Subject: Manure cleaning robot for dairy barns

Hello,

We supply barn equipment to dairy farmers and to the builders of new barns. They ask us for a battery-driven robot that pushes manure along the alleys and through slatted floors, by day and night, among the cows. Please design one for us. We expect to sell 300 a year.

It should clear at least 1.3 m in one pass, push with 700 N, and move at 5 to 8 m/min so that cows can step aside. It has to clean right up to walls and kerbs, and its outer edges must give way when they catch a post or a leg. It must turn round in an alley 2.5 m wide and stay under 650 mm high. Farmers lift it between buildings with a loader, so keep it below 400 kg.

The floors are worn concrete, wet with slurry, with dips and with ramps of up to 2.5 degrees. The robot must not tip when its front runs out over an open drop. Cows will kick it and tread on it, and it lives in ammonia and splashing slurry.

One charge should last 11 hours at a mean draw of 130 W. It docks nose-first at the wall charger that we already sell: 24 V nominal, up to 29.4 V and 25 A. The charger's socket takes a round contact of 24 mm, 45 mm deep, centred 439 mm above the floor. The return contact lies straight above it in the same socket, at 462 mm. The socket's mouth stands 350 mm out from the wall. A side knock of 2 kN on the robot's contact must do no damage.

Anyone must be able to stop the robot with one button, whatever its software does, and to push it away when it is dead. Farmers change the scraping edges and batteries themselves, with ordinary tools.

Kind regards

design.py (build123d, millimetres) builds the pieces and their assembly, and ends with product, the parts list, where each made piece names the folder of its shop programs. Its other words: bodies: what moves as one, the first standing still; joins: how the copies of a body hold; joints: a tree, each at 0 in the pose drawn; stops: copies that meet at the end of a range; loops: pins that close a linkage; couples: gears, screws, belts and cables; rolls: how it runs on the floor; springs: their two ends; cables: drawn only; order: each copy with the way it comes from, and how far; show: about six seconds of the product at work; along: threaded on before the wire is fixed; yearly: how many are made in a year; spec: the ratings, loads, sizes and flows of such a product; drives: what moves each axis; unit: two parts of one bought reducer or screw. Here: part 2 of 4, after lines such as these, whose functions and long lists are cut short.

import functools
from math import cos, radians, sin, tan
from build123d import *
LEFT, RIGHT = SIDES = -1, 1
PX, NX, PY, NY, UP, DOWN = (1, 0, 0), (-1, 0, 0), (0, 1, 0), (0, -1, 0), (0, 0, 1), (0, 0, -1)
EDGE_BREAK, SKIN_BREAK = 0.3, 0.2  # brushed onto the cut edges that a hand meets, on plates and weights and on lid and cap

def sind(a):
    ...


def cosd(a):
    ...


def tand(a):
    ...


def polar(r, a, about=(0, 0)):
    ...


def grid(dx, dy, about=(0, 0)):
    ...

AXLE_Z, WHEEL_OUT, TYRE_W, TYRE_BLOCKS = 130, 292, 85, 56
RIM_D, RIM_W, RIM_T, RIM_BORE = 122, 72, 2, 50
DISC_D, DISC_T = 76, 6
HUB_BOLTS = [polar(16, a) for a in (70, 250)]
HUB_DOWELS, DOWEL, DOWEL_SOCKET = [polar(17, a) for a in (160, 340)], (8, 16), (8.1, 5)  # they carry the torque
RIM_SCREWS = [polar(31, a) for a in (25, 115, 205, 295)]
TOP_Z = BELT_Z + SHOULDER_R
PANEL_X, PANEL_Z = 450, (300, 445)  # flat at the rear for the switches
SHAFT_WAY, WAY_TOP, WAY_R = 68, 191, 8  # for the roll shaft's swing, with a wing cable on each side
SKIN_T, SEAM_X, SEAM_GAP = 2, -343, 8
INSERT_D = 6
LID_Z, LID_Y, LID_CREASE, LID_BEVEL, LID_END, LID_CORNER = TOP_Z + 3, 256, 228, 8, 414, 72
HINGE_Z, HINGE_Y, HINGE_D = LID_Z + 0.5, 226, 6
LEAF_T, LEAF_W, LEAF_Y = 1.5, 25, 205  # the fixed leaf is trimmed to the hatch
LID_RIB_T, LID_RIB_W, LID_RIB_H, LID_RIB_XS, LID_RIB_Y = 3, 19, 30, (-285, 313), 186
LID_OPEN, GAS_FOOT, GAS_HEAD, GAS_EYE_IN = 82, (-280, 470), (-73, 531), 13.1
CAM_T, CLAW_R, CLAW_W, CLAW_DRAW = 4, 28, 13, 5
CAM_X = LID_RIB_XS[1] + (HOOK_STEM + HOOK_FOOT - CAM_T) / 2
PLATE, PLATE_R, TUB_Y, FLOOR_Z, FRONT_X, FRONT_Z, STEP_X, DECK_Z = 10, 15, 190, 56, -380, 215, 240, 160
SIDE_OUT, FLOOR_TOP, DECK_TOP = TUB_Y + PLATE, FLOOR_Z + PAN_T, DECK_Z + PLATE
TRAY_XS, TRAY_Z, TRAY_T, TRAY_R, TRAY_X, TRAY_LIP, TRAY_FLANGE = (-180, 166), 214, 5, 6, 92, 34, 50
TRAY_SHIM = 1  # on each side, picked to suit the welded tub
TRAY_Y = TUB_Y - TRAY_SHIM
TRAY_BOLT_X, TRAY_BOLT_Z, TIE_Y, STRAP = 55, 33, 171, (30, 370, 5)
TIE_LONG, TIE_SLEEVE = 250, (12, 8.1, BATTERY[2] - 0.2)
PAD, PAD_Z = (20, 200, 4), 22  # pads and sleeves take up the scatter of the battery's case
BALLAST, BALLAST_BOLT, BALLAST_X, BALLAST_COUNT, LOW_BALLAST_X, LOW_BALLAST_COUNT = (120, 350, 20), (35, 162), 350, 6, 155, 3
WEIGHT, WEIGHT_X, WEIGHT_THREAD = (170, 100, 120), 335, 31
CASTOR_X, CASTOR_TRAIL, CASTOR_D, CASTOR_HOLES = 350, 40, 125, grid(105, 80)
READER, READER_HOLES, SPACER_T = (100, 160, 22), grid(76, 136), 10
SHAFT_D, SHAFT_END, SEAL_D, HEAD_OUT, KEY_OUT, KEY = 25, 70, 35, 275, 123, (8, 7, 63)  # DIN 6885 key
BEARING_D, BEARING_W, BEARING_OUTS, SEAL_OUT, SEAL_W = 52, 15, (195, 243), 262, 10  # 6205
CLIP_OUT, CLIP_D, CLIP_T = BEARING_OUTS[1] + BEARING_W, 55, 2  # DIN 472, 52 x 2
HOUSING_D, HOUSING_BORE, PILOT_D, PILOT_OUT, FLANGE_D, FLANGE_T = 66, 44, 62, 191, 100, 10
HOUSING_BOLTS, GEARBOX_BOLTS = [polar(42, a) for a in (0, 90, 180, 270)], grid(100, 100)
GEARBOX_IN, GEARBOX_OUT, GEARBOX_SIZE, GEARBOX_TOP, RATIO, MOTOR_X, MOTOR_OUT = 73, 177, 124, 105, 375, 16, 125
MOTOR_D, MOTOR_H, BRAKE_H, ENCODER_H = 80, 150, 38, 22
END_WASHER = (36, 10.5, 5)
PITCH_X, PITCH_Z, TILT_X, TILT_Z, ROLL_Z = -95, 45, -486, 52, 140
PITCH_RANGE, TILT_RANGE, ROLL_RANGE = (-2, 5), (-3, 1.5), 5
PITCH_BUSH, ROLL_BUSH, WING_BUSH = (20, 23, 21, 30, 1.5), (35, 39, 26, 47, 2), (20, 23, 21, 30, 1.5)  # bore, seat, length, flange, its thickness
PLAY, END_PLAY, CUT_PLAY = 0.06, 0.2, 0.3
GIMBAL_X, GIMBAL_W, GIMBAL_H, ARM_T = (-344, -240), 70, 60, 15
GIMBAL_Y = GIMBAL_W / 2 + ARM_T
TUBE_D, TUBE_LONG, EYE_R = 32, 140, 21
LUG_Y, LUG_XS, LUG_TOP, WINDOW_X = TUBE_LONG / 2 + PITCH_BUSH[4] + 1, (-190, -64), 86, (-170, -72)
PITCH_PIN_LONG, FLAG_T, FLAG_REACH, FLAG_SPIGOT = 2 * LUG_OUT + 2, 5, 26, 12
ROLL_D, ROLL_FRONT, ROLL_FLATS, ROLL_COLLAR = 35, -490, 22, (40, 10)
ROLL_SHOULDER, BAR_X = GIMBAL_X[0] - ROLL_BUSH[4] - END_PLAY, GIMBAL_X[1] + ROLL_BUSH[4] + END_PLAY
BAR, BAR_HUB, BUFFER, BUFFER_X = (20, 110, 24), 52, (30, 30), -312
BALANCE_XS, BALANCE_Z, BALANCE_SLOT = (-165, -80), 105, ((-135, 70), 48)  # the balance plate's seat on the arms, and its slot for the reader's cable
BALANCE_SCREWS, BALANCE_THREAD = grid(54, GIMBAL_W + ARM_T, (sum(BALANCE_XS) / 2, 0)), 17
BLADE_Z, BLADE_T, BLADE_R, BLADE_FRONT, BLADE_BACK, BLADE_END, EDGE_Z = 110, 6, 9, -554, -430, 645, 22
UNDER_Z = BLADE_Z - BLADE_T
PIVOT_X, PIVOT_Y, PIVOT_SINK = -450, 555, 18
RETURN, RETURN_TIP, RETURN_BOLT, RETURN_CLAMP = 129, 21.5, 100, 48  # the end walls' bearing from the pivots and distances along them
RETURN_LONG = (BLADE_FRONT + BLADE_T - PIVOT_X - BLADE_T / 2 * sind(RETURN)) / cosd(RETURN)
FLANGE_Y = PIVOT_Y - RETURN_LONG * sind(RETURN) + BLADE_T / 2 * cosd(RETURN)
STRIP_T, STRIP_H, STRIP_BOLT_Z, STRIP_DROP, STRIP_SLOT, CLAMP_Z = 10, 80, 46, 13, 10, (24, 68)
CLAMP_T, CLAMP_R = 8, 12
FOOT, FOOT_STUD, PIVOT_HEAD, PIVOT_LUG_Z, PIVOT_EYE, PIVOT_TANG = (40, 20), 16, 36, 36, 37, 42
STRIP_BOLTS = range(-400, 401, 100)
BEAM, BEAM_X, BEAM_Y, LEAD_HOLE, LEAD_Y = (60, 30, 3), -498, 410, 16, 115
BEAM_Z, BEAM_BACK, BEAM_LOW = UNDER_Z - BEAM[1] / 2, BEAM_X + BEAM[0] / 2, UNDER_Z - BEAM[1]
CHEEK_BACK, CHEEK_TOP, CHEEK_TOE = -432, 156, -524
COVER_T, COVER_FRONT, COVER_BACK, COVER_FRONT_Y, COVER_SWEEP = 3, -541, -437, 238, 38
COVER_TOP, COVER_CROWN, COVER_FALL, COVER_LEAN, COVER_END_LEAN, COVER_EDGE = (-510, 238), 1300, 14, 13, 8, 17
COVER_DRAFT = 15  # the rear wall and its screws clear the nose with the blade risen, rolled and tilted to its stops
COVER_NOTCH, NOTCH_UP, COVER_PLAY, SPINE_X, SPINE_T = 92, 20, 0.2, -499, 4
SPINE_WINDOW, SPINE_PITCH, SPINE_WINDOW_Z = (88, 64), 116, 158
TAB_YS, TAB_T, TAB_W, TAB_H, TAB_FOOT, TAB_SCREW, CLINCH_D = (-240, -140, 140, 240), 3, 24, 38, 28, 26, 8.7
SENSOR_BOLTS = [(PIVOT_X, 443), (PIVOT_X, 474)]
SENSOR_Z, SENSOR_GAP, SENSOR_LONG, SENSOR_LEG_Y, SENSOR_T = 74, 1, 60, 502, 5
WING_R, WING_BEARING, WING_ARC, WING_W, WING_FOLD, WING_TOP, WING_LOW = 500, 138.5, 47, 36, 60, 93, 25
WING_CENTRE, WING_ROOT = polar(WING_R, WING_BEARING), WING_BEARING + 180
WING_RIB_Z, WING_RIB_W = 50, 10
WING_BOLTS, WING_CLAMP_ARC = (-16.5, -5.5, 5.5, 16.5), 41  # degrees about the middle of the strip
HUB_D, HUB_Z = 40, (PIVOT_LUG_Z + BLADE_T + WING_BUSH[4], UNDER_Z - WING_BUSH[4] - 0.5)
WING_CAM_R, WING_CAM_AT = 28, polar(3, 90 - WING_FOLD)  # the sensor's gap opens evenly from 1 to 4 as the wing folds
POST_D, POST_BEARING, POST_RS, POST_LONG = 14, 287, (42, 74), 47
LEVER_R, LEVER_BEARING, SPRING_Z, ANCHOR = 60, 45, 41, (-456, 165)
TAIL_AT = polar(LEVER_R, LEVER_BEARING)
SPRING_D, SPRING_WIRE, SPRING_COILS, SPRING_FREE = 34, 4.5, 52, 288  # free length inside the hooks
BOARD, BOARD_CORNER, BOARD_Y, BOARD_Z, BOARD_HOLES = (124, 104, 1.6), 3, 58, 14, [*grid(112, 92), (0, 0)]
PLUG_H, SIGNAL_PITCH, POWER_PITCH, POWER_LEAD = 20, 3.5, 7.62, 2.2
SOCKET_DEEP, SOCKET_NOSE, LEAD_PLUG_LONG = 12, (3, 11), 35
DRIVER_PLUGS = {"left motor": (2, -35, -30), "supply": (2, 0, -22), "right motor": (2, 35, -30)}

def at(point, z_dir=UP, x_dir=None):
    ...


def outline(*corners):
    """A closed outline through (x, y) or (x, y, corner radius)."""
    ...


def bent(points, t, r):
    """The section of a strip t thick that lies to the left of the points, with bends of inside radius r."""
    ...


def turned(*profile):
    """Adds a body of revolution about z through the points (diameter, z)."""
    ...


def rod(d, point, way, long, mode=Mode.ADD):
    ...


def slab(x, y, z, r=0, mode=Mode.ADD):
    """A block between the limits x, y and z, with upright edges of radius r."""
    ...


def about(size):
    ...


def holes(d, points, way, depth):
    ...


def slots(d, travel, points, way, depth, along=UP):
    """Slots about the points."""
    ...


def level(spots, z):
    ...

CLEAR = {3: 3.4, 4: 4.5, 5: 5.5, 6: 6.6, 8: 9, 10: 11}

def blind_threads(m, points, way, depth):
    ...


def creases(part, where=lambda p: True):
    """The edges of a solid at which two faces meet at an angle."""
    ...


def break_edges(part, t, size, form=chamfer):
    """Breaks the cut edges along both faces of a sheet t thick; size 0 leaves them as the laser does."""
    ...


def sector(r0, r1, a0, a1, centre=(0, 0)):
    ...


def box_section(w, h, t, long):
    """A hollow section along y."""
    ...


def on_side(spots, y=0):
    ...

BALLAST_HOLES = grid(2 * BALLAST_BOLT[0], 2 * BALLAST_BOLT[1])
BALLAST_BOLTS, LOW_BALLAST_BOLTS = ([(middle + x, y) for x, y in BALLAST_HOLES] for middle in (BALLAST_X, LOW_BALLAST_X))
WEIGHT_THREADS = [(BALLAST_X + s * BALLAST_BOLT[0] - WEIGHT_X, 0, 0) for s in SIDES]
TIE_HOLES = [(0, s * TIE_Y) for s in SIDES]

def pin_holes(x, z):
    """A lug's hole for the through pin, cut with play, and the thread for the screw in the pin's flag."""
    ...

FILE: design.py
def make_battery_tray():
    x, y = TRAY_X - TRAY_T - TRAY_R, TRAY_Y - TRAY_T - TRAY_R
    with BuildPart() as tray:
        slab(about(2 * x), about(2 * y), (0, TRAY_T))
        extrude(Plane.XZ * bent([(-TRAY_X, TRAY_LIP), (-TRAY_X, 0), (TRAY_X, 0), (TRAY_X, TRAY_LIP)], TRAY_T, TRAY_R), y - 8, both=True)
        extrude(Plane.YZ * bent([(-TRAY_Y, TRAY_FLANGE), (-TRAY_Y, 0), (TRAY_Y, 0), (TRAY_Y, TRAY_FLANGE)], TRAY_T, TRAY_R), x - 8, both=True)
        holes(CLEAR[8], [(s * TRAY_BOLT_X, -TRAY_Y, TRAY_BOLT_Z) for s in SIDES], PY, 2 * TRAY_Y)
        holes(8, level(TIE_HOLES, 0), UP, TRAY_T)
    return tray.part


def make_battery_strap():
    with BuildPart() as strap:
        slab(about(STRAP[0]), about(STRAP[1]), (0, STRAP[2]), 5)
        holes(CLEAR[8], level(TIE_HOLES, 0), UP, STRAP[2])
    return strap.part


def make_ballast_plate():
    with BuildPart() as plate:
        slab(about(BALLAST[0]), about(BALLAST[1]), (0, BALLAST[2]), 10)
        holes(CLEAR[10], level(BALLAST_HOLES, 0), UP, BALLAST[2])
    return plate.part


def make_counterweight():
    """Hangs down from z = 0."""
    with BuildPart() as weight:
        slab(about(WEIGHT[0]), about(WEIGHT[1]), (-WEIGHT[2], 0))
        chamfer(weight.edges(), EDGE_BREAK)
        blind_threads(10, WEIGHT_THREADS, DOWN, WEIGHT_THREAD)
    return weight.part


def make_reader_spacer():
    with BuildPart() as spacer:
        slab(about(READER[0]), about(READER[1]), (0, SPACER_T), 8)
        holes(CLEAR[6] + 0.4, level(READER_HOLES, 0), UP, SPACER_T)
        holes(16, [(0, 0, 0)], UP, SPACER_T)
    return spacer.part


# Wheel hubs, with z running outward along the axle from the centre plane

HOUSING_END, FACE_OUT = SEAL_OUT + SEAL_W, WHEEL_OUT + RIM_T
HOUSING_NOSE = [(HOUSING_D - 2, HOUSING_END), (HOUSING_D, HOUSING_END - 1), (HOUSING_D, SIDE_OUT + FLANGE_T), (FLANGE_D - 1, SIDE_OUT + FLANGE_T), (FLANGE_D, SIDE_OUT + FLANGE_T - 0.5)]
HOUSING_PILOT = [(PILOT_D - 2, PILOT_OUT), (PILOT_D, PILOT_OUT + 1), (PILOT_D, SIDE_OUT), (FLANGE_D - 1, SIDE_OUT), (FLANGE_D, SIDE_OUT + 0.5)]
HOUSING_SEAT = [(BEARING_D + 1.2, HOUSING_END), (BEARING_D, HOUSING_END - 1), (BEARING_D, BEARING_OUTS[0]), (HOUSING_BORE, BEARING_OUTS[0]), (HOUSING_BORE, PILOT_OUT)]
CLIP_GROOVE = CLIP_T + 0.15
SHAFT_STEM = [(SHAFT_D - 2, SHAFT_END), (SHAFT_D - 0.02, SHAFT_END + 1), (SHAFT_D - 0.02, BEARING_OUTS[0] - 2), (SHAFT_D, BEARING_OUTS[0] - 1), (SHAFT_D, CLIP_OUT),
              (SEAL_D - 3, CLIP_OUT), (SEAL_D, CLIP_OUT + 3), (SEAL_D, HEAD_OUT), (RIM_BORE - 1.1, HEAD_OUT), (RIM_BORE - 0.1, HEAD_OUT + 0.5)]
SHAFT_HEAD = [(RIM_BORE - 0.1, FACE_OUT - 0.5), (RIM_BORE - 1.1, FACE_OUT)]
KEYWAY_DEEP, HUB_THREAD, END_THREAD, DOWEL_DEEP = 4, 12, 24, 12
SPACER_LONG = BEARING_OUTS[1] - BEARING_OUTS[0] - BEARING_W
INNER_SPACER, OUTER_SPACER = (32, SHAFT_D + 0.2), (BEARING_D - 0.2, 46)
OUTPUT_IN, OUTPUT_OUT = GEARBOX_IN - 4, GEARBOX_OUT + 4
GEAR_SPACER_LONG = BEARING_OUTS[0] - OUTPUT_OUT


def make_bearing_housing():
    with BuildPart() as housing:
        turned(*HOUSING_NOSE, *HOUSING_PILOT[::-1], *HOUSING_SEAT[::-1])
        rod(CLIP_D, (0, 0, CLIP_OUT), UP, CLIP_GROOVE, Mode.SUBTRACT)
        holes(CLEAR[8], level(HOUSING_BOLTS, SIDE_OUT), UP, FLANGE_T)
    return housing.part


def key_outline():
    with BuildSketch(Plane((0, SHAFT_D / 2 - KEYWAY_DEEP, KEY_OUT), x_dir=UP, z_dir=PY), mode=Mode.PRIVATE) as key:
        SlotOverall(KEY[2], KEY[0])
    return key.sketch


def make_wheel_shaft():
    with BuildPart() as shaft:
        turned((0, SHAFT_END), *SHAFT_STEM, *SHAFT_HEAD, (0, FACE_OUT))
        extrude(key_outline(), KEY[1], mode=Mode.SUBTRACT)
        blind_threads(10, [(0, 0, SHAFT_END)], UP, END_THREAD)
        blind_threads(10, level(HUB_BOLTS, FACE_OUT), DOWN, HUB_THREAD)
        holes(DOWEL[0], level(HUB_DOWELS, FACE_OUT), DOWN, DOWEL_DEEP)
        holes(DOWEL[0] - 0.3, level(HUB_DOWELS, FACE_OUT), DOWN, DOWEL_DEEP + 0.5)
        with Locations(*[at(p, DOWN) for p in level(HUB_DOWELS, FACE_OUT - DOWEL_DEEP - 0.5)]):  # the drill's point
            Cone((DOWEL[0] - 0.3) / 2, 0, 2.3, align=(Align.CENTER, Align.CENTER, Align.MIN), mode=Mode.SUBTRACT)
    return shaft.part


def make_ring(d, bore, long):
    with BuildPart() as ring:
        turned((bore, 0), (d, 0), (d, long), (bore, long))
    return ring.part


def make_inner_spacer():
    return make_ring(*INNER_SPACER, SPACER_LONG)


def make_gear_spacer():
    return make_ring(*INNER_SPACER, GEAR_SPACER_LONG)


def make_outer_spacer():
    return make_ring(*OUTER_SPACER, SPACER_LONG)


def make_end_washer():
    return make_ring(*END_WASHER)


def make_hub_disc():
    with BuildPart() as disc:
        rod(DISC_D, (0, 0, 0), UP, DISC_T)
        holes(10.5, level(HUB_BOLTS, 0), UP, DISC_T)
        holes(CLEAR[6], level(RIM_SCREWS, 0), UP, DISC_T)
        holes(DOWEL_SOCKET[0], level(HUB_DOWELS, 0), UP, DOWEL_SOCKET[1])
    return disc.part


# Gimbal

PITCH_PIN = [(PITCH_BUSH[0] - 3, -PITCH_PIN_LONG), (PITCH_BUSH[0] - PLAY, 3 - PITCH_PIN_LONG), (PITCH_BUSH[0] - PLAY, 0), (FLAG_SPIGOT, 0), (FLAG_SPIGOT, FLAG_T - 1), (FLAG_SPIGOT - 2, FLAG_T)]
ROLL_END = BAR_X + BAR[0] - 0.5
ROLL_JOURNAL = [(ROLL_BUSH[0] - 3, ROLL_END), (ROLL_BUSH[0] - PLAY, ROLL_END - 1.5), (ROLL_BUSH[0] - PLAY, ROLL_SHOULDER), (ROLL_COLLAR[0], ROLL_SHOULDER)]
ROLL_NOSE = [(ROLL_D - 2, ROLL_FRONT), (ROLL_D, ROLL_FRONT + 1), (ROLL_D, ROLL_SHOULDER - ROLL_COLLAR[1] - 4), (ROLL_COLLAR[0], ROLL_SHOULDER - ROLL_COLLAR[1])]
ROLL_FLAT_XS = [(ROLL_FRONT, CHEEK_BACK), (BAR_X, ROLL_END)]
BUFFER_STUD, BORE_CHAMFER = 10, 0.5
ARM_THREADS = [(x, ARM_T / 2, BALANCE_Z) for x, y in BALANCE_SCREWS if y > 0]


def make_gimbal_block():
    """Its origin lies on the roll axis, over the axle."""
    with BuildPart() as block:
        slab(GIMBAL_X, about(GIMBAL_W), about(GIMBAL_H))
        holes(ROLL_BUSH[1], [(GIMBAL_X[0], 0, 0)], PX, GIMBAL_X[1] - GIMBAL_X[0])
        chamfer(block.edges().filter_by(GeomType.CIRCLE), BORE_CHAMFER)
    return block.part


def tube_eye(x, z):
    with Locations((x, z)):
        Circle(EYE_R)
        Circle(TUBE_D / 2 + 0.1, mode=Mode.SUBTRACT)


def make_gimbal_arm():
    """The sole lands on a buffer when the blade hangs; the ledge stops the bar on the roll shaft; the balance plate lies on the seat behind it."""
    front, rear, top, down = GIMBAL_X[0] + 9, GIMBAL_X[1] - 4, ROLL_Z + 20, -PITCH_RANGE[0]
    sole = PITCH_Z + (PITCH_X - BUFFER_X + BUFFER[0] / 2) * sind(down) + (FLOOR_TOP + BUFFER[1] - PITCH_Z) * cosd(down)
    ledge, eye = ROLL_Z - BAR[2] / 2 / cosd(ROLL_RANGE) - GIMBAL_Y * tand(ROLL_RANGE), (PITCH_X, PITCH_Z)
    with BuildPart() as arm:
        with BuildSketch(Plane.XZ):
            add(outline((front, sole, 4), (BUFFER_X + 25, sole, 10), (rear, FLOOR_TOP + 14, 30), (WINDOW_X[0], FLOOR_TOP + 10, 30), polar(EYE_R, 235, eye), polar(EYE_R, 30, eye),
                        (BALANCE_XS[1], BALANCE_Z, 3), (BALANCE_XS[0] - 10, BALANCE_Z, 20), (BAR_X + BAR[0] + 6, ledge, 10), (rear, ledge, 3), (rear, top, 6), (front, top, 6)))
            tube_eye(*eye)
        extrude(amount=-ARM_T)
        blind_threads(8, ARM_THREADS, DOWN, BALANCE_THREAD)
    return arm.part


def make_balance_plate():
    """The link's tail: it reaches back between the gearboxes, and comes off to let them slide from their shafts."""
    (long, wide, t), (slot_xs, slot_w) = BALLAST, BALANCE_SLOT
    front, rear = (LOW_BALLAST_X + x for x in about(long))
    seat, waist = GIMBAL_Y + 6, GIMBAL_Y - 4
    half = [(BALANCE_XS[0], seat, 5), (BALANCE_XS[1], seat, 20), (BALANCE_XS[1] + 30, waist, 20), (front, waist, 20), (front, wide / 2, 10), (rear, wide / 2, 10)]
    with BuildPart() as plate:
        extrude(outline(*half, *[(x, -y, r) for x, y, r in half[::-1]]), t)
        slab(slot_xs, about(slot_w), (0, t), 15, Mode.SUBTRACT)
        holes(CLEAR[8], level(BALANCE_SCREWS, 0), UP, t)
        holes(10, level(LOW_BALLAST_BOLTS, 0), UP, t)
    return plate.part


def make_hinge_tube():
    z, d, c = TUBE_LONG / 2, PITCH_BUSH[1], BORE_CHAMFER
    with BuildPart() as tube:
        turned((d + 2 * c, -z), (TUBE_D - 2 * c, -z), (TUBE_D, c - z), (TUBE_D, z - c), (TUBE_D - 2 * c, z), (d + 2 * c, z), (d, z - c), (d, c - z))
    return tube.part


def make_pitch_pin():
    """Serves both the link's hinge and the blade's."""
    with BuildPart() as pin:
        turned((0, -PITCH_PIN_LONG), *PITCH_PIN, (0, FLAG_T))
    return pin.part


def make_pin_flag():
    with BuildPart() as flag:
        with BuildSketch():
            with Locations((-FLAG_REACH / 2, 0)):
                SlotCenterToCenter(FLAG_REACH, PITCH_BUSH[0])
        extrude(amount=FLAG_T)
        holes(FLAG_SPIGOT + 0.2, [(0, 0, 0)], UP, FLAG_T)
        holes(CLEAR[8], [(-FLAG_REACH, 0, 0)], UP, FLAG_T)
    return flag.part


def make_roll_shaft():
    """Its z is the robot's x, its x the robot's y. The front flats take the cheeks, the rear ones the stop bar."""
    with BuildPart() as shaft:
        turned((0, ROLL_END), *ROLL_JOURNAL, *ROLL_NOSE[::-1], (0, ROLL_FRONT))
        for s in SIDES:
            for xs in ROLL_FLAT_XS:
                slab(sorted((s * ROLL_FLATS / 2, s * ROLL_D)), about(ROLL_D), xs, mode=Mode.SUBTRACT)
        blind_threads(10, [(0, 0, ROLL_END)], DOWN, END_THREAD)
    return shaft.part


def make_stop_bar():
    t, wide, high = BAR
    with BuildPart() as bar:
        with BuildSketch(mode=Mode.PRIVATE) as eye:
            Circle(ROLL_BUSH[0] / 2 + 0.1)
            Rectangle(ROLL_FLATS + 0.2, wide, mode=Mode.INTERSECT)
        slab(about(wide), about(high), (0, t), 4)
        rod(BAR_HUB, (0, 0, 0), UP, t)
        extrude(eye.sketch, t, mode=Mode.SUBTRACT)
    return bar.part


def make_cheek():
    """Reaches round the blade's beam to the tilt pin. Its toe stops the beam, its throat the notch in the blade plate."""
    (down, up), eye, jaw = TILT_RANGE, (TILT_X, TILT_Z), BLADE_Z + 8
    toe = lambda x: (x, TILT_Z + (BEAM_LOW - TILT_Z) / cosd(down) + (TILT_X - x) * tand(down))
    throat = lambda z: (TILT_X + (BEAM_BACK - TILT_X) / cosd(up) + (z - TILT_Z) * tand(up), z, 3)
    with BuildPart() as cheek:
        with BuildSketch(Plane.XZ):
            add(outline((ROLL_FRONT, CHEEK_TOP, 5), (ROLL_FRONT, jaw, 3), throat(jaw), throat(BEAM_LOW - 3), toe(CHEEK_TOE + 14), toe(CHEEK_TOE), (CHEEK_TOE, TILT_Z + 6, 6),
                        polar(EYE_R, 235, eye), polar(EYE_R, 305, eye), (CHEEK_BACK, TILT_Z + 14, 25), (CHEEK_BACK, CHEEK_TOP, 8)))
            tube_eye(*eye)
        extrude(amount=-ARM_T)
    return cheek.part


# Blade

def mirrored(spots):
    return [(x, s * y) for s in SIDES for x, y in spots]


def from_pivot(r, bearing, aside=0):
    """A point of the blade's right half, by its distance and bearing from the right wing's pivot, and a step to the rear of that line."""
    x, y = polar(aside, bearing - 90, polar(r, bearing))
    return PIVOT_X + x, PIVOT_Y - y


STOP_POSTS = [from_pivot(r, POST_BEARING) for r in POST_RS]
LEAD_HOLES = [(BEAM_BACK, s * LEAD_Y, BEAM_Z) for s in SIDES]
COVER_OUT = (cosd(COVER_DRAFT), 0, sind(COVER_DRAFT))


def make_blade_plate(edge=EDGE_BREAK):
    bend = BLADE_FRONT + BLADE_T + BLADE_R
    half = [(bend, FLANGE_Y), (bend + BLADE_T + 2, FLANGE_Y, 2.9), (bend + BLADE_T + 2, FLANGE_Y + BLADE_T, 2.9), (BLADE_FRONT - 2, FLANGE_Y + BLADE_T, 3), (BLADE_FRONT - 6, 540, 60),
            (-588, 595, 40), (-580, BLADE_END, 30), (-385, BLADE_END, 50), (-380, 540, 70), (BLADE_BACK, 492, 20),
            (BLADE_BACK, SHAFT_WAY / 2, 5), (BEAM_BACK, SHAFT_WAY / 2, 4)]
    with BuildPart() as plate:
        extrude(Pos(0, 0, UNDER_Z) * outline(*half, *[(c[0], -c[1], *c[2:]) for c in half[::-1]]), BLADE_T)
        extrude(Plane.XZ * bent([(bend + 1, BLADE_Z), (BLADE_FRONT, BLADE_Z), (BLADE_FRONT, EDGE_Z)], BLADE_T, BLADE_R), FLANGE_Y, both=True)
        break_edges(plate.part, BLADE_T, edge)
        holes(CLEAR[8], [(BLADE_FRONT, y, STRIP_BOLT_Z) for y in STRIP_BOLTS], PX, BLADE_T)
        holes(CLEAR[8], level(mirrored([*STOP_POSTS, *SENSOR_BOLTS, ANCHOR]), UNDER_Z), UP, BLADE_T)
        with Locations(*level(mirrored([(PIVOT_X, PIVOT_Y)]), BLADE_Z)):
            CounterSinkHole(CLEAR[8] / 2, PIVOT_SINK / 2, BLADE_T, 90)
    return plate.part


def make_blade_beam():
    w, h, t = BEAM
    with BuildPart() as beam:
        box_section(w, h, t, 2 * BEAM_Y)
        holes(LEAD_HOLE, [(w / 2, s * LEAD_Y, 0) for s in SIDES], NX, t)
    return beam.part


def make_blade_lug():
    """Hangs on the beam. With the tilt pin drawn and the wing cables unplugged, the blade slides off forward."""
    front, rear, low = BEAM_BACK - BEAM[0], BEAM_BACK + 14, TILT_Z - EYE_R
    with BuildPart() as lug:
        extrude(Plane.XZ * outline((front, BEAM_LOW), (front, TILT_Z - 8, 10), (TILT_X - 12, low, 15), (TILT_X + 12, low, 15), (rear, TILT_Z, 15), (rear, UNDER_Z),
                                   (BEAM_BACK, UNDER_Z), (BEAM_BACK, BEAM_LOW)), -PLATE)
        pin_holes(TILT_X, TILT_Z)
    return lug.part


def make_end_wall():
    """Its x runs from the pivot toward the blade's front, its y up. The step clears the folded wing, the upper notch its cam; the lower one takes the lug."""
    step = (75, WING_TOP - 4)
    with BuildPart() as wall:
        extrude(outline((RETURN_TIP, EDGE_Z), (RETURN_LONG, EDGE_Z), (RETURN_LONG, UNDER_Z), (step[0], UNDER_Z), (*step, 3), (RETURN_TIP, step[1])), BLADE_T / 2, both=True)
        slab((0, WING_CAM_R + 5), [SENSOR_Z + z for z in about(PLATE + 4)], about(BLADE_T), 3, Mode.SUBTRACT)
        slab((0, PIVOT_TANG), (PIVOT_LUG_Z, PIVOT_LUG_Z + BLADE_T + 0.2), about(BLADE_T), mode=Mode.SUBTRACT)
        holes(CLEAR[8], [(RETURN_BOLT, STRIP_BOLT_Z, -BLADE_T)], UP, 2 * BLADE_T)
    return wall.part

def make_pivot_lug():
    """Its x runs along the end wall, its y toward the wing."""
    with BuildPart() as lug:
        with BuildSketch():
            add(outline((0, -PIVOT_EYE / 2), (PIVOT_TANG, -12, 3), (PIVOT_TANG, BLADE_T / 2), (0, BLADE_T / 2)))
            Circle(PIVOT_EYE / 2)
            Circle(WING_BUSH[0] / 2 + 0.1, mode=Mode.SUBTRACT)
        extrude(amount=BLADE_T / 2, both=True)
    return lug.part


def strip_line(behind, short):
    """The line that lies so far behind the inner faces of the blade's front and end walls, and ends so far short of the pivots."""
    x, y = from_pivot(short, RETURN, BLADE_T / 2 + behind)
    corner = (BLADE_FRONT + BLADE_T + behind, FLANGE_Y - behind * tand((RETURN - 90) / 2))
    return [(x, y), corner, (corner[0], -corner[1]), (x, -y)]


def strip_bolts(out=0):
    """Where each bolt of the blade's strip meets the front, or so far ahead of it, and the way that it points."""
    front = [((BLADE_FRONT - out, y, STRIP_BOLT_Z), PX) for y in STRIP_BOLTS]
    x, y = from_pivot(RETURN_BOLT, RETURN, -BLADE_T / 2 - out)
    return front + [((x, s * y, STRIP_BOLT_Z), (sind(RETURN), s * cosd(RETURN), 0)) for s in SIDES]


def strip_slots(bolts):
    for point, way in bolts:
        slots(STRIP_SLOT, STRIP_DROP, [Vector(point) + Vector(0, 0, STRIP_DROP / 2)], way, 25)


def make_blade_strip():
    """A toe at each end runs on under the pivot lug, up to the foot."""
    with BuildPart() as strip:
        extrude(bent(strip_line(0, PIVOT_TANG + 2), STRIP_T, BLADE_R + BLADE_T), STRIP_H)
        extrude(bent(strip_line(0, FOOT[0] / 2 - 0.2), STRIP_T, BLADE_R + BLADE_T), PIVOT_LUG_Z - 1)
        strip_slots(strip_bolts())
    return strip.part


def make_blade_clamp(edge=EDGE_BREAK):
    with BuildPart() as clamp:
        extrude(Pos(0, 0, CLAMP_Z[0]) * bent(strip_line(STRIP_T, RETURN_CLAMP), CLAMP_T, CLAMP_R), CLAMP_Z[1] - CLAMP_Z[0])
        break_edges(clamp.part, CLAMP_T, edge)
        for point, way in strip_bolts():
            holes(8, [point], way, 25)
    return clamp.part


def cover_solid(w, low=BLADE_Z + 0.5):
    """The blade cover as a solid down to z = low: its outside for w = 0."""
    lean, draft = tand(COVER_LEAN), tand(COVER_DRAFT)
    walls = [((COVER_FRONT, 0), (-1, 0, lean)), ((COVER_BACK, 0), (1, 0, draft))]
    walls += [((COVER_FRONT, s * COVER_FRONT_Y), (-sind(COVER_SWEEP), s * cosd(COVER_SWEEP), tand(COVER_END_LEAN))) for s in SIDES]
    crown = Pos(COVER_TOP[0], 0, COVER_TOP[1]) * Rot(0, COVER_FALL, 0) * Pos(0, 0, -COVER_CROWN) * Rot(0, 90, 0)
    with BuildPart(mode=Mode.PRIVATE) as cover:
        slab((COVER_FRONT - 30, COVER_BACK + 30), about(4 * COVER_FRONT_Y), (low, COVER_TOP[1] + 40))
        with Locations(crown):
            Cylinder(COVER_CROWN - w, 500, mode=Mode.INTERSECT)
        for (x, y), normal in walls:
            split(bisect_by=Plane((x, y, BLADE_Z), z_dir=normal).offset(-w), keep=Keep.BOTTOM)
        fillet(creases(cover.part, lambda p: p.Z > low + 1), COVER_EDGE - w)
    return cover.part


def on_cover(ys, up, out=0):
    """Points on the cover's rear wall, so far above its edge."""
    return [tuple(Vector(COVER_BACK - up * tand(COVER_DRAFT), y, BLADE_Z + up) + Vector(COVER_OUT) * out) for y in ys]


def cover_screws(out=0):
    return on_cover(TAB_YS, TAB_SCREW, out)


def make_blade_cover():
    """Its notch lets the cheeks and the wing cables through."""
    with BuildPart() as cover:
        add(cover_solid(0))
        add(cover_solid(COVER_T, BLADE_Z - 5), mode=Mode.SUBTRACT)
        holes(CLEAR[6], cover_screws(-COVER_T - 1), COVER_OUT, COVER_T + 2)
        holes(COVER_NOTCH, on_cover([0], NOTCH_UP, -COVER_T - 1), COVER_OUT, COVER_T + 2)
    return cover.part


def make_cover_spine():
    """Stands on the blade plate, just under the cover's crown, and carries a hoof that steps on it."""
    under = COVER_T + 1
    top = COVER_TOP[1] - (SPINE_X + SPINE_T - COVER_TOP[0]) * tand(COVER_FALL) - under / cosd(COVER_FALL)
    half = COVER_FRONT_Y + (SPINE_X - COVER_FRONT) * tand(COVER_SWEEP) - 2 * under
    lean = (top - BLADE_Z) * tand(COVER_END_LEAN) / cosd(COVER_SWEEP)
    with BuildPart() as spine:
        with BuildSketch(Plane.YZ.offset(SPINE_X)):
            add(outline((-half, BLADE_Z), (half, BLADE_Z), (half - lean, top + 1), (lean - half, top + 1)))
            with Locations((0, top - COVER_CROWN)):
                Circle(COVER_CROWN, mode=Mode.INTERSECT)
            fillet(vertices().filter_by(lambda v: v.Y > BLADE_Z + 1), COVER_EDGE + 3)
            with Locations((0, SPINE_WINDOW_Z)), GridLocations(SPINE_PITCH, 0, 4, 1):
                RectangleRounded(*SPINE_WINDOW, 20, mode=Mode.SUBTRACT)
        extrude(amount=SPINE_T)
    return spine.part


TAB_X = COVER_BACK - COVER_T / cosd(COVER_DRAFT)
TAB_HOLE = tuple(Vector(cover_screws(-COVER_T)[0]) - Vector(TAB_X, TAB_YS[0], BLADE_Z))


def make_cover_tab():
    with BuildPart() as tab:
        extrude(Plane.XZ * bent([(-TAB_FOOT, 0), (0, 0), polar(TAB_H, 90 + COVER_DRAFT)], TAB_T, 4), TAB_W / 2, both=True)
        holes(CLINCH_D, [TAB_HOLE], -Vector(COVER_OUT), TAB_T)
    return tab.part


def make_sensor_bracket():
    """Hangs under the blade plate; its y runs from the leg's outer face toward the middle of the robot."""
    drop = UNDER_Z - SENSOR_Z
    with BuildPart() as bracket:
        extrude(Plane.YZ * bent([(SENSOR_LEG_Y - SENSOR_BOLTS[0][1] + 13, 0), (0, 0), (0, -drop - 14)], SENSOR_T, 7), 14, both=True)
        holes(CLEAR[8], [(0, SENSOR_LEG_Y - y, 0) for _, y in SENSOR_BOLTS], DOWN, SENSOR_T)
        holes(12.5, [(0, 0, -drop)], PY, SENSOR_T)
    return bracket.part


# Wings

WING_OUT, WING_IN = WING_R + BLADE_T / 2, WING_R - BLADE_T / 2
WALL_ARC = WING_ARC - HUB_D / 2 / radians(WING_R)
WALL_MID = WING_ROOT - WING_ARC + WALL_ARC / 2
WING_WALL_H, WING_STRIP_ARC = WING_TOP - WING_LOW, WALL_ARC - 0.4
PIVOT_PIN = [(WING_BUSH[0] - 2, UNDER_Z), (WING_BUSH[0] - PLAY, UNDER_Z - 1.5), (WING_BUSH[0] - PLAY, PIVOT_LUG_Z - 0.5), (PIVOT_HEAD, PIVOT_LUG_Z - 0.5), (PIVOT_HEAD, FOOT[1])]
POST_THREAD, PIVOT_THREAD = 16, 22
HOOK_GROOVE = (10, 5, 8)  # root diameter, width, and place from the post's end
ANCHOR_LONG, TAIL_PIN_LONG = (z - SPRING_Z + HOOK_GROOVE[2] for z in (UNDER_Z, SENSOR_Z + PLATE / 2))


def on_arc(r, back):
    """A point at radius r from the wing's centre of curvature, so many degrees along from the pivot."""
    return polar(r, WING_ROOT - back, WING_CENTRE)


def radial(angles, r, z):
    return [((*polar(r, a), z), (*polar(1, a), 0)) for a in angles]


def make_wing_top(edge=EDGE_BREAK):
    """The heel meets both posts when the wing is open, the spur meets the inner one when it is folded."""
    clear, inner = POST_D / 2, WING_OUT - WING_W
    heel = lambda r: polar(clear, POST_BEARING - 90, polar(r, POST_BEARING))
    spur = lambda r, aside: polar(aside, POST_BEARING + WING_FOLD + 90, polar(r, POST_BEARING + WING_FOLD))
    with BuildPart() as top:
        with BuildSketch():
            with BuildLine():
                ThreePointArc(on_arc(WING_OUT, 14), on_arc(WING_OUT, 30), on_arc(WING_OUT, WING_ARC))
                Polyline(on_arc(WING_OUT, WING_ARC), on_arc(inner + 14, WING_ARC), on_arc(inner, WING_ARC - 7))
                ThreePointArc(on_arc(inner, WING_ARC - 7), on_arc(inner, 25), on_arc(inner, 11))
                Polyline(on_arc(inner, 11), on_arc(WING_R - 16, 0), spur(0, 29), spur(POST_RS[0] + 8, 31), spur(POST_RS[0] + 8, clear), spur(0, clear), heel(0), heel(POST_RS[1] + 8), on_arc(WING_OUT, 14))
            make_face()
            for r, radius in ((inner + 14, 10), (WING_OUT, 3)):
                fillet(vertices().sort_by_distance((*on_arc(r, WING_ARC), 0))[0], radius)
            Circle(HUB_D / 2 + 10)
            Circle(HUB_D / 2 + 0.1, mode=Mode.SUBTRACT)
        extrude(amount=BLADE_T / 2, both=True)
        break_edges(top.part, BLADE_T, edge)
    return top.part


def make_wing_rib(edge=EDGE_BREAK):
    """A rubbing rib on the wall's outside, which reaches round the hub."""
    r = HUB_D / 2 + 0.1
    with BuildPart() as rib:
        with BuildSketch():
            add(sector(WING_OUT, WING_OUT + WING_RIB_W, WING_ROOT - WING_ARC + 1, WING_ROOT, WING_CENTRE))
            add(sector(r, r + 12, WING_ROOT - 76, 360 + 35))
            Circle(r, mode=Mode.SUBTRACT)
        extrude(amount=BLADE_T / 2, both=True)
        break_edges(rib.part, BLADE_T, edge)
    return rib.part


def make_wing_lever():
    """Carries the spring's pin; its hub is the eccentric cam that the sensor reads."""
    with BuildPart() as lever:
        with BuildSketch():
            with Locations(WING_CAM_AT):
                Circle(WING_CAM_R)
            add(sector(HUB_D / 4, LEVER_R, -25, 170), mode=Mode.INTERSECT)
            with Locations(Location(polar(LEVER_R / 2, LEVER_BEARING), LEVER_BEARING)):
                Rectangle(LEVER_R, 22)
            with Locations(TAIL_AT):
                Circle(POST_D - 1)
                Circle(POST_D / 2 + 0.1, mode=Mode.SUBTRACT)
            Circle(HUB_D / 2 + 0.1, mode=Mode.SUBTRACT)
        extrude(amount=PLATE / 2, both=True)
    return lever.part


def make_wing_wall(edge=EDGE_BREAK):
    """Rolled about its own origin, and even about +x."""
    with BuildPart() as wall:
        extrude(Pos(0, 0, WING_LOW) * sector(WING_IN, WING_OUT, -WALL_ARC / 2, WALL_ARC / 2), WING_WALL_H)
        break_edges(wall.part, BLADE_T, edge)
        for point, way in radial(WING_BOLTS, WING_IN - 1, STRIP_BOLT_Z):
            holes(6, [point], way, BLADE_T + 2)
    return wall.part


def make_wing_strip():
    """Its lip reaches under the wall, flush with the rubbing rib, and is let down with the strip."""
    lip = WALL_ARC / 2 - 1
    with BuildPart() as strip:
        extrude(sector(WING_IN - STRIP_T, WING_IN, -WING_STRIP_ARC / 2, WING_STRIP_ARC / 2), STRIP_H)
        extrude(sector(WING_IN - STRIP_T / 2, WING_OUT + WING_RIB_W, -lip, lip), WING_LOW - 1)
        strip_slots(radial(WING_BOLTS, WING_IN - STRIP_T - 1, STRIP_BOLT_Z))
    return strip.part


WING_CLAMP_T, WING_CLAMP_H = 4, 30
WING_CLAMP_R = WING_IN - STRIP_T - WING_CLAMP_T


def make_wing_clamp(edge=EDGE_BREAK):
    with BuildPart() as clamp:
        extrude(Pos(0, 0, STRIP_BOLT_Z) * sector(WING_CLAMP_R, WING_IN - STRIP_T, -WING_CLAMP_ARC / 2, WING_CLAMP_ARC / 2), WING_CLAMP_H / 2, both=True)
        break_edges(clamp.part, WING_CLAMP_T, edge)
        for point, way in radial(WING_BOLTS, WING_CLAMP_R - 1, STRIP_BOLT_Z):
            holes(CLEAR[6], [point], way, WING_CLAMP_T + 2)
    return clamp.part


def make_wing_hub():
    (z0, z1), d, c = HUB_Z, WING_BUSH[1], BORE_CHAMFER
    with BuildPart() as hub:
        turned((d + 2 * c, z0), (HUB_D, z0), (HUB_D, z1), (d + 2 * c, z1), (d, z1 - c), (d, z0 + c))
    return hub.part


def make_pivot_pin():
    """The rubber foot screws into its head, and is changed whenever the strips are let down."""
    with BuildPart() as pin:
        turned((0, UNDER_Z), *PIVOT_PIN, (0, FOOT[1]))
        blind_threads(8, [(0, 0, UNDER_Z)], DOWN, PIVOT_THREAD)
        blind_threads(8, [(0, 0, FOOT[1])], UP, FOOT_STUD + 2)
    return pin.part


def hook_groove(long):
    """The groove for the spring's hook near the end of a post."""
    root, wide, place = HOOK_GROOVE
    return [(d, place - long + s * wide / 2) for d, s in ((POST_D, 1), (root, 1), (root, -1), (POST_D, -1))]


def make_post(long, grooved, tapped):
    """Hangs down from z = 0."""
    with BuildPart() as post:
        turned((0, 0), (POST_D, 0), *hook_groove(long) * grooved, (POST_D, 1 - long), (POST_D - 2, -long), (0, -long))
        if tapped:
            blind_threads(8, [(0, 0, 0)], DOWN, POST_THREAD)
    return post.part


def make_stop_post():
    return make_post(POST_LONG, False, True)


def make_anchor_post():
    return make_post(ANCHOR_LONG, True, True)


def make_lever_pin():
    return make_post(TAIL_PIN_LONG, True, False)


def spring_ends(side):
    """Where the hooks bear: in the grooves, on the posts' far sides."""
    a, b = Vector(ANCHOR[0], side * ANCHOR[1], SPRING_Z), Vector(PIVOT_X + TAIL_AT[0], side * (PIVOT_Y - TAIL_AT[1]), SPRING_Z)
    way = (b - a).normalized()
    return a - way * HOOK_GROOVE[0] / 2, b + way * HOOK_GROOVE[0] / 2


SPRING_FITTED = (spring_ends(LEFT)[1] - spring_ends(LEFT)[0]).length


def make_wing_spring():
    return make_ring(SPRING_D, SPRING_D - 2 * SPRING_WIRE, SPRING_FITTED)


def make_board(leads=()):
    with BuildPart() as board:
        slab(about(BOARD[0]), about(BOARD[1]), (0, BOARD[2]), BOARD_CORNER)
        holes(3.2, level(BOARD_HOLES, 0), UP, BOARD[2])
        if leads:
            holes(POWER_LEAD, level(leads, 0), UP, BOARD[2])
    return board.part


def make_controller_board():
    return make_board()


def make_driver_board():
    return make_board([(x + s * POWER_PITCH / 2, y) for _, x, y in DRIVER_PLUGS.values() for s in SIDES])


# Standard parts

HEX = {5: (8, 3.5), 6: (10, 4), 8: (13, 5.3), 10: (16, 6.4), 12: (18, 7.5), 22: (27, 0)}  # across flats, head
KEY_SIZE = {3: 2.5, 4: 3, 5: 4, 6: 5, 8: 6, 10: 8}


def hexagon(across_flats, z0, z1, mode=Mode.ADD):
    with BuildSketch(Plane.XY.offset(z0), mode=Mode.PRIVATE) as section:
        RegularPolygon(across_flats / 2, 6, major_radius=False)
    extrude(section.sketch, z1 - z0, mode=mode)


@functools.cache
def make_screw(name):
    """A screw by its standard and size, such as ISO4017 M8x20."""
    standard, size = name.split(" M")
    m, long = map(int, size.split("x"))
    shank = [(0, -long), (m - 1, -long), (m, 0.5 - long)]
    with BuildPart() as screw:
        if standard == "ISO4017":
            turned(*shank, (m, 0), (0, 0))
            hexagon(HEX[m][0], 0, HEX[m][1])
        else:
            d, h = {"ISO4762": ({5: 8.5, 6: 10, 8: 13}.get(m), m), "ISO7380": ({5: 9.5, 6: 10.5, 8: 14}.get(m), 0.55 * m), "ISO7045": (2 * m - 0.4, 0.8 * m), "ISO10642": (2.24 * m, 0)}[standard]
            head = {"ISO4762": [(m, 0), (d, 0), (d, h)], "ISO10642": [(m, (m - d) / 2), (d, 0)]}.get(standard, [(m, 0), (d, 0), (d, 0.15 * h), (0.85 * d, 0.55 * h), (0.45 * d, h)])
            turned(*shank, *head, (0, h))
            hexagon(KEY_SIZE[m] * (1 if standard == "ISO4762" else 0.7), h - 0.35 * m, h, Mode.SUBTRACT)
    return screw.part


def make_nut(m, high, collar=0):
    with BuildPart() as nut:
        hexagon(HEX[m][0], 0, high)
        if collar:
            rod(HEX[m][0] - 1, (0, 0, high), UP, collar)
        holes(m, [(0, 0, 0)], UP, high + collar)
    return nut.part


def make_clinch_nut():
    with BuildPart() as nut:
        turned((6, -0.9), (CLINCH_D, -0.9), (CLINCH_D, 0), (11, 0), (11, 4), (6, 4))
    return nut.part


def make_socket_nut(m):
    with BuildPart() as nut:
        hexagon(m + 3, 0, 3)
        holes(m, [(0, 0, 0)], UP, 3)
    return nut.part


def make_dowel():
    d, long = DOWEL
    with BuildPart() as dowel:
        turned((0, 0), (d - 1.6, 0), (d, 0.8), (d, long - 0.8), (d - 1.6, long), (0, long))
    return dowel.part


def make_shim(m):
    """Its slot is open toward -y."""
    with BuildPart() as shim:
        slab(about(30), (-18, 17), (0, TRAY_SHIM), 3)
        slab(about(CLEAR[m]), (-25, CLEAR[m] / 2), (0, TRAY_SHIM), m / 2, Mode.SUBTRACT)
    return shim.part


def make_battery_pad():
    with BuildPart() as pad:
        slab(about(PAD[0]), about(PAD[1]), (0, PAD[2]))
    return pad.part


LUG_T, LUG_MOUTH = 1.5, (20, 0, 3.25)


def make_cable_lug():
    with BuildPart() as lug:
        rod(12, (0, 0, 0), UP, LUG_T)
        slab((0, 14), about(6), (0, LUG_T))
        rod(6.4, LUG_MOUTH, NX, 10)
        holes(3.6, [LUG_MOUTH], NX, 8)
        holes(6.4, [(0, 0, 0)], UP, LUG_T)
    return lug.part


def make_boot(d, deep, tight=0.4):
    """Stretched over a terminal whose end lies at z = 0; the cable leaves through its crown."""
    with BuildPart() as boot:
        turned((d - tight, -deep), (d + 6, -deep), (d + 6, 0), (d + 1, 3), (7, 3), (7, 0), (d - tight, 0))
    return boot.part


def make_lug_boot():
    """Stretched over a ring lug and its nut or screw; the lug's tongue leaves through the slit."""
    with BuildPart() as boot:
        turned((11.7, 0), (17, 0), (17, 11), (13, 13), (0, 13), (0, 10.5), (11.7, 10.5))
        slab((0, 10), about(6.2), (0, LUG_T + 0.1), mode=Mode.SUBTRACT)
    return boot.part


def make_insert():
    with BuildPart() as insert:
        turned((5, 0), (INSERT_D, 0), (INSERT_D, -5), (5, -5))
    return insert.part


def make_tie_rod():
    with BuildPart() as tie:
        rod(8, (0, 0, 0), DOWN, TIE_LONG)
    return tie.part


def make_floor_gland():
    with BuildPart() as gland:
        turned((6, -8), (12, -8), (12, 5.5), (16.7, 5.5), (16.7, 17), (12, 22), (6, 22))
        hexagon(15, 0, 3.5)
        holes(6, [(0, 0, 0)], UP, 3.5)
    return gland.part


def make_socket(m):
    """A sealed panel socket: the flange lies on the wall at z = 0, and the plug's ring screws onto the nose."""
    flange, nose = SOCKET_NOSE
    with BuildPart() as socket:
        turned((0, -SOCKET_DEEP), (m, -SOCKET_DEEP), (m, 0), (m + 3, 0), (m + 3, flange), (m, flange), (m, nose), (0, nose))
    return socket.part


def make_lead_plug(m):
    """Its mouth lies at z = 0."""
    deep = SOCKET_NOSE[1] - SOCKET_NOSE[0] + 1
    with BuildPart() as plug:
        turned((m, 0), (m + 2.5, 0), (m + 2.5, 12), (m + 1, 13), (m + 1, 26), (m - 4, LEAD_PLUG_LONG), (0, LEAD_PLUG_LONG), (0, deep), (m, deep))
    return plug.part


def make_bush(bore, seat, long, flange, t):
    """The flange lies on z = 0, the sleeve points down."""
    with BuildPart() as bush:
        turned((bore, t), (flange, t), (flange, 0), (seat, 0), (seat, t - long + 0.5), (seat - 1, t - long), (bore, t - long))
    return bush.part


def make_shaft_seal():
    """The case of a cassette seal, whose three lips run on its own steel sleeve."""
    seat = SEAL_D + 3
    lips = [point for z in (5.5, 3.5, 1.5) for point in ((seat + 4, z + 1), (seat + 0.1, z), (seat + 4, z - 0.6))]
    with BuildPart() as seal:
        turned((BEARING_D, 0), (BEARING_D, SEAL_W), (BEARING_D - 2, SEAL_W), (BEARING_D - 2, SEAL_W - 1.6), (seat + 4, SEAL_W - 1.6), *lips, (seat + 4, 0))
    return seal.part


def make_seal_sleeve():
    bore = SEAL_D - 0.06  # rubber-lined, tight on the shaft
    with BuildPart() as sleeve:
        turned((bore, 0), (SEAL_D + 3, 0), (SEAL_D + 3, SEAL_W - 1.5), (BEARING_D - 2.6, SEAL_W - 1.5), (BEARING_D - 2.6, SEAL_W), (bore, SEAL_W))
    return sleeve.part


def make_grommet():
    t = BEAM[2]
    with BuildPart() as grommet:
        turned((5, 2), (LEAD_HOLE + 3, 2), (LEAD_HOLE + 3, 0), (LEAD_HOLE + 0.6, 0), (LEAD_HOLE + 0.6, -t), (5, -t))
    return grommet.part


def make_circlip():
    with BuildPart() as clip:
        extrude(sector(CLIP_D / 2 - 4.7, CLIP_D / 2, 15, 345), CLIP_T)
    return clip.part


def make_key():
    with BuildPart() as key:
        extrude(key_outline(), KEY[1])
    return key.part


def make_buffer(d, high, m, stud, socket=0):
    """Rubber between two steel discs; the stud points down."""
    with BuildPart() as buffer:
        turned((0, -stud), (m, -stud), (m, 0), (d, 0), (d, high), (0, high))
        if socket:
            holes(m, [(0, 0, high)], DOWN, socket)
    return buffer.part


# Wheels and castor

def rim_outside():
    """Half of the rim's section on the tyre's side."""
    return [(88, RIM_T), (100, 9), (102, RIM_W / 2 - 7), (RIM_D, RIM_W / 2 - 3)]


def make_tyre():
    """3.00-4, foam-filled, with shoulder blocks and three ribs."""
    r, w = AXLE_Z, TYRE_W / 2
    half = [(88, 0.01), *rim_outside()[1:], (RIM_D + 2, RIM_W / 2 - 1), (165, w + 1, 30), (2 * r - 46, w - 1), (2 * r - 44, w), (2 * r - 41, w - 2), (2 * r - 5, w - 7, 14),
            (2 * r, 17), (2 * r - 8, 16), (2 * r - 8, 13), (2 * r, 12), (2 * r, 6), (2 * r - 8, 5), (2 * r - 8, 3), (2 * r, 2)]
    with BuildPart() as tyre:
        turned((88, 0), *half[1:], *[(c[0], -c[1], *c[2:]) for c in half[:0:-1]])
        with BuildPart(mode=Mode.PRIVATE) as gap:
            extrude(Plane.XZ * outline((r + 2, 14), (r - 4, 14), (r - 7, w - 14), (r - 19, w - 4), (r - 19, w + 2), (r + 2, w + 2)), 2.5, both=True)
        add([Rot(0, 0, 360 * (k + turn / 360) / TYRE_BLOCKS) * Rot(turn, 0, 0) * gap.part for k in range(TYRE_BLOCKS) for turn in (0, 180)], mode=Mode.SUBTRACT)
    return tyre.part


def make_rim():
    """Two pressed halves, back to back."""
    half = [(RIM_BORE, RIM_T), (84, RIM_T, 3), (96, 10, 4), (98, RIM_W / 2 - 5.5, 4), (RIM_D - 4, RIM_W / 2), (RIM_D, RIM_W / 2), *rim_outside()[:0:-1]]
    with BuildPart() as rim:
        turned(*half, (88, 0), *[(c[0], -c[1], *c[2:]) for c in half[::-1]])
        holes(CLEAR[6], level(RIM_SCREWS, -RIM_T), UP, 2 * RIM_T)
        rod(6, (*polar(46.5, -25), 12), (*polar(-0.2, -25), 1), 17)  # filling valve
    return rim.part


CASTOR_CROWN = (CASTOR_D + 6, CASTOR_D + 17)


def make_castor_plate():
    with BuildPart() as plate:
        slab(about(135), about(110), (DECK_Z - 5, DECK_Z), 10)
        turned((0, DECK_Z - 5), (84, DECK_Z - 5), (84, CASTOR_CROWN[1] + 5), (74, CASTOR_CROWN[1] + 0.1), (20, CASTOR_CROWN[1] + 0.1), (20, CASTOR_CROWN[0] + 3.9), (32, CASTOR_CROWN[0] + 3.9), (32, CASTOR_CROWN[0]), (0, CASTOR_CROWN[0]))
        holes(CLEAR[10], level(CASTOR_HOLES, DECK_Z), DOWN, 5)
    return plate.part


def make_castor_fork():
    z0, z1 = CASTOR_CROWN
    axle = (CASTOR_TRAIL, CASTOR_D / 2)
    with BuildPart() as fork:
        turned((33, z0), (84, z0), (84, z1), (20.1, z1), (20.1, z0 + 4), (33, z0 + 4))
        for s in SIDES:
            extrude(Pos(0, s * 27, 0) * (Plane.XZ * outline((-28, z0), (axle[0] - 12, axle[1] - 16, 10), (axle[0] + 17, axle[1] - 16, 12), (axle[0] + 14, axle[1] + 30), (28, z0))), 2, both=True)
            rod(18, (axle[0], s * 22.7, axle[1]), (0, s, 0), 8)
        rod(12, (axle[0], -29, axle[1]), PY, 58)
    return fork.part


def make_castor_wheel():
    with BuildPart() as wheel:
        half = [(12.1, 22.5), (34, 22.5), (38, 8), (96, 8), (100, 22.5), (CASTOR_D, 22.5, 6)]
        turned(*half, *[(c[0], -c[1], *c[2:]) for c in half[::-1]])
    return wheel.part


# Gearmotor, as it stands on the left, with the middle of the axle as origin

MOTOR_AT = (MOTOR_X, -MOTOR_OUT)
MOTOR_TOP = GEARBOX_TOP + MOTOR_H
BRAKE_TOP = MOTOR_TOP + BRAKE_H
CROWN_OUT, RELEASE_AT, RELEASE_H = MOTOR_OUT + 14, (52, -34), 60
MOTOR_LEAD, BRAKE_LEAD, ENCODER_LEAD = (MOTOR_X, 51 - MOTOR_OUT, MOTOR_TOP - 62), (MOTOR_X + 20, 44 - MOTOR_OUT, MOTOR_TOP + 14), (MOTOR_X, 32 - MOTOR_OUT, BRAKE_TOP + 11)


def make_gearbox_housing():
    half = GEARBOX_SIZE / 2
    with BuildPart() as housing:
        extrude(Plane.XZ.offset(GEARBOX_OUT - 22) * outline(*[(*polar(half / cosd(45), a), 12) for a in (45, 135, 225, 315)]), 22)
        rod(GEARBOX_SIZE - 2, (0, -GEARBOX_IN - 6, 0), NY, GEARBOX_OUT - GEARBOX_IN - 6)
        rod(70, (0, -GEARBOX_IN, 0), NY, 6)
        rod(76, (*MOTOR_AT, 20), UP, GEARBOX_TOP - 28)
        slab((MOTOR_X - 44, MOTOR_X + 44), (-MOTOR_OUT - 44, 44 - MOTOR_OUT), (GEARBOX_TOP - 10, GEARBOX_TOP), 10)
        rod(GEARBOX_SIZE - 14, (0, -GEARBOX_IN - 14, 0), NY, 74, Mode.SUBTRACT)
        holes(35.1, [(0, -GEARBOX_IN, 0)], NY, GEARBOX_OUT)
        holes(22.1, [(*MOTOR_AT, GEARBOX_TOP)], DOWN, 60)
        holes(8, on_side(GEARBOX_BOLTS, -GEARBOX_OUT), PY, 19)
    return housing.part


def make_gearbox_output():
    """The hollow shaft with the crown wheel; z runs outward as on the wheel shaft."""
    with BuildPart() as output:
        turned((SHAFT_D + 0.02, OUTPUT_IN), (35, OUTPUT_IN), (35, GEARBOX_IN + 14.1), (44, GEARBOX_IN + 14.1), (44, CROWN_OUT + 4), (60, CROWN_OUT + 4), (64, CROWN_OUT - 1.5), (104, CROWN_OUT - 1.5), (104, CROWN_OUT + 14),
               (44, CROWN_OUT + 14), (44, GEARBOX_IN + 87.9), (35, GEARBOX_IN + 87.9), (35, GEARBOX_OUT), (33, GEARBOX_OUT), (33, OUTPUT_OUT), (SHAFT_D + 0.02, OUTPUT_OUT))
        slab(about(KEY[0] + 0.04), (0, SHAFT_D / 2 + 3.3), (OUTPUT_IN, OUTPUT_OUT), mode=Mode.SUBTRACT)
    return output.part


def make_motor_stator():
    """Case, magnets and end shields, with the terminal box."""
    with BuildPart() as stator:
        slab(about(88), about(88), (GEARBOX_TOP, GEARBOX_TOP + 10), 10)
        rod(MOTOR_D, (0, 0, GEARBOX_TOP), UP, MOTOR_H)
        slab(about(44), (30, 62), (MOTOR_TOP - 50, MOTOR_TOP - 8), 4)
        rod(16, (0, MOTOR_LEAD[1] + MOTOR_OUT, MOTOR_LEAD[2]), UP, 12)
        for x, y in grid(70, 70):
            rod(10, (x, y, GEARBOX_TOP + 10), UP, 6)
        rod(55, (0, 0, GEARBOX_TOP + 14), UP, MOTOR_H - 26, Mode.SUBTRACT)
        holes(12.1, [(0, 0, GEARBOX_TOP)], UP, MOTOR_H)
    return stator.part


def make_motor_rotor():
    """Pinion, armature, commutator, brake disc and encoder magnet on one shaft."""
    z0, z1 = GEARBOX_TOP, MOTOR_TOP
    with BuildPart() as rotor:
        turned((0, 24), (16, 24), (22, 44), (22, z0 - 0.1), (12, z0 - 0.1), (12, z0 + 14.1), (30, z0 + 14.1), (54, z0 + 26), (54, z1 - 44), (28, z1 - 36), (28, z1 - 12.1), (12, z1 - 12.1),
               (12, z1 + 1), (60, z1 + 1), (60, z1 + 8), (12, z1 + 8), (12, BRAKE_TOP + 4), (24, BRAKE_TOP + 4), (24, BRAKE_TOP + 12), (0, BRAKE_TOP + 12))
    return rotor.part


def make_motor_brake():
    """Spring-applied. Its release lever stands up beside the control box, so that a dead robot can be freed and pushed."""
    way = Vector(RELEASE_AT).normalized()
    with BuildPart() as brake:
        turned((62, MOTOR_TOP), (84, MOTOR_TOP), (84, BRAKE_TOP), (14, BRAKE_TOP), (14, MOTOR_TOP + 8.3), (62, MOTOR_TOP + 8.3))
        rod(10, (BRAKE_LEAD[0] - MOTOR_X, BRAKE_LEAD[1] + MOTOR_OUT, BRAKE_LEAD[2]), NY, 10)
        rod(6, (*RELEASE_AT, BRAKE_TOP - 10), -way, 28)
        rod(8, (*RELEASE_AT, BRAKE_TOP - 15), UP, RELEASE_H)
        rod(10, (*RELEASE_AT, BRAKE_TOP + RELEASE_H - 25), UP, 25)
    return brake.part


def make_motor_encoder():
    with BuildPart() as encoder:
        turned((28, BRAKE_TOP), (50, BRAKE_TOP), (50, BRAKE_TOP + ENCODER_H, 3), (0, BRAKE_TOP + ENCODER_H), (0, BRAKE_TOP + 14), (28, BRAKE_TOP + 14))
        rod(10, (0, ENCODER_LEAD[1] + MOTOR_OUT, ENCODER_LEAD[2]), NY, 10)
    return encoder.part


# Hinge, latch and gas spring

def make_hinge_leaf(moving):
    """Its z is the pin. The fixed leaf is cranked down under the cap, and holds the pin."""
    count, r = 15, HINGE_D / 2
    long = 2 * HINGE_Y / count
    top, half = (LID_Z if moving else TOP_Z) - HINGE_Z, HINGE_Y if moving else LEAF_Y
    with BuildPart() as leaf:
        slab(sorted(d * (1 if moving else -1) for d in (r + 0.3 * moving, LEAF_W)), (top - LEAF_T, top), about(2 * half))
        for k in range(moving, count, 2):
            span = (-HINGE_Y + k * long + 0.15 * moving, -HINGE_Y + (k + 1) * long - 0.15 * moving)
            rod(HINGE_D, (0, 0, span[0]), UP, span[1] - span[0])
            slab((0, r + 1) if moving else (-r, 0), (top - LEAF_T, top if moving else -1), (max(span[0], -half), min(span[1], half)))
        rod(3 + 0.1 * moving, (0, 0, -HINGE_Y), UP, 2 * HINGE_Y, Mode.SUBTRACT if moving else Mode.ADD)
    return leaf.part


LATCH_DEEP = PANEL_X - CAM_X - CAM_T


def make_latch_housing():
    with BuildPart() as housing:
        turned((16.2, 6), (26, 6), (30, 0), (22, 0), (22, -20), (16, -20), (16, 4.1 - LATCH_DEEP), (10.1, 4.1 - LATCH_DEEP), (10.1, -6), (16.2, -6))
    return housing.part


def make_latch_spindle():
    with BuildPart() as spindle:
        turned((0, -2), (16, -2), (16, -5.9), (10, -5.9), (10, 4 - LATCH_DEEP), (16, 4 - LATCH_DEEP), (16, -LATCH_DEEP), (0, -LATCH_DEEP))
        slab(about(8), about(8), (-2, 5))
        slab(about(8), about(8), (0.3 - LATCH_DEEP - CAM_T, -LATCH_DEEP))
        holes(5, [(0, 0, -LATCH_DEEP - CAM_T)], UP, 13)
    return spindle.part


def gas_span(angle):
    """From the gas spring's foot to its head, with the lid so far open."""
    head = Vector(GAS_HEAD[0] - SEAM_X, 0, GAS_HEAD[1] - HINGE_Z).rotate(Axis.Y, -angle)
    return head + Vector(SEAM_X - GAS_FOOT[0], 0, HINGE_Z - GAS_FOOT[1])


GAS_SHUT, GAS_OPEN = gas_span(0).length, gas_span(LID_OPEN).length
GAS_Y, GAS_NECK, GAS_TUBE, GAS_GUIDE = LID_RIB_Y - GAS_EYE_IN, 18, 165, 12


def gas_eye():
    """An eye about y at the origin, with its neck along z."""
    rod(16, (0, -5, 0), PY, 10)
    rod(9, (0, 0, 0), UP, GAS_NECK)
    holes(8.1, [(0, -5, 0)], PY, 10)
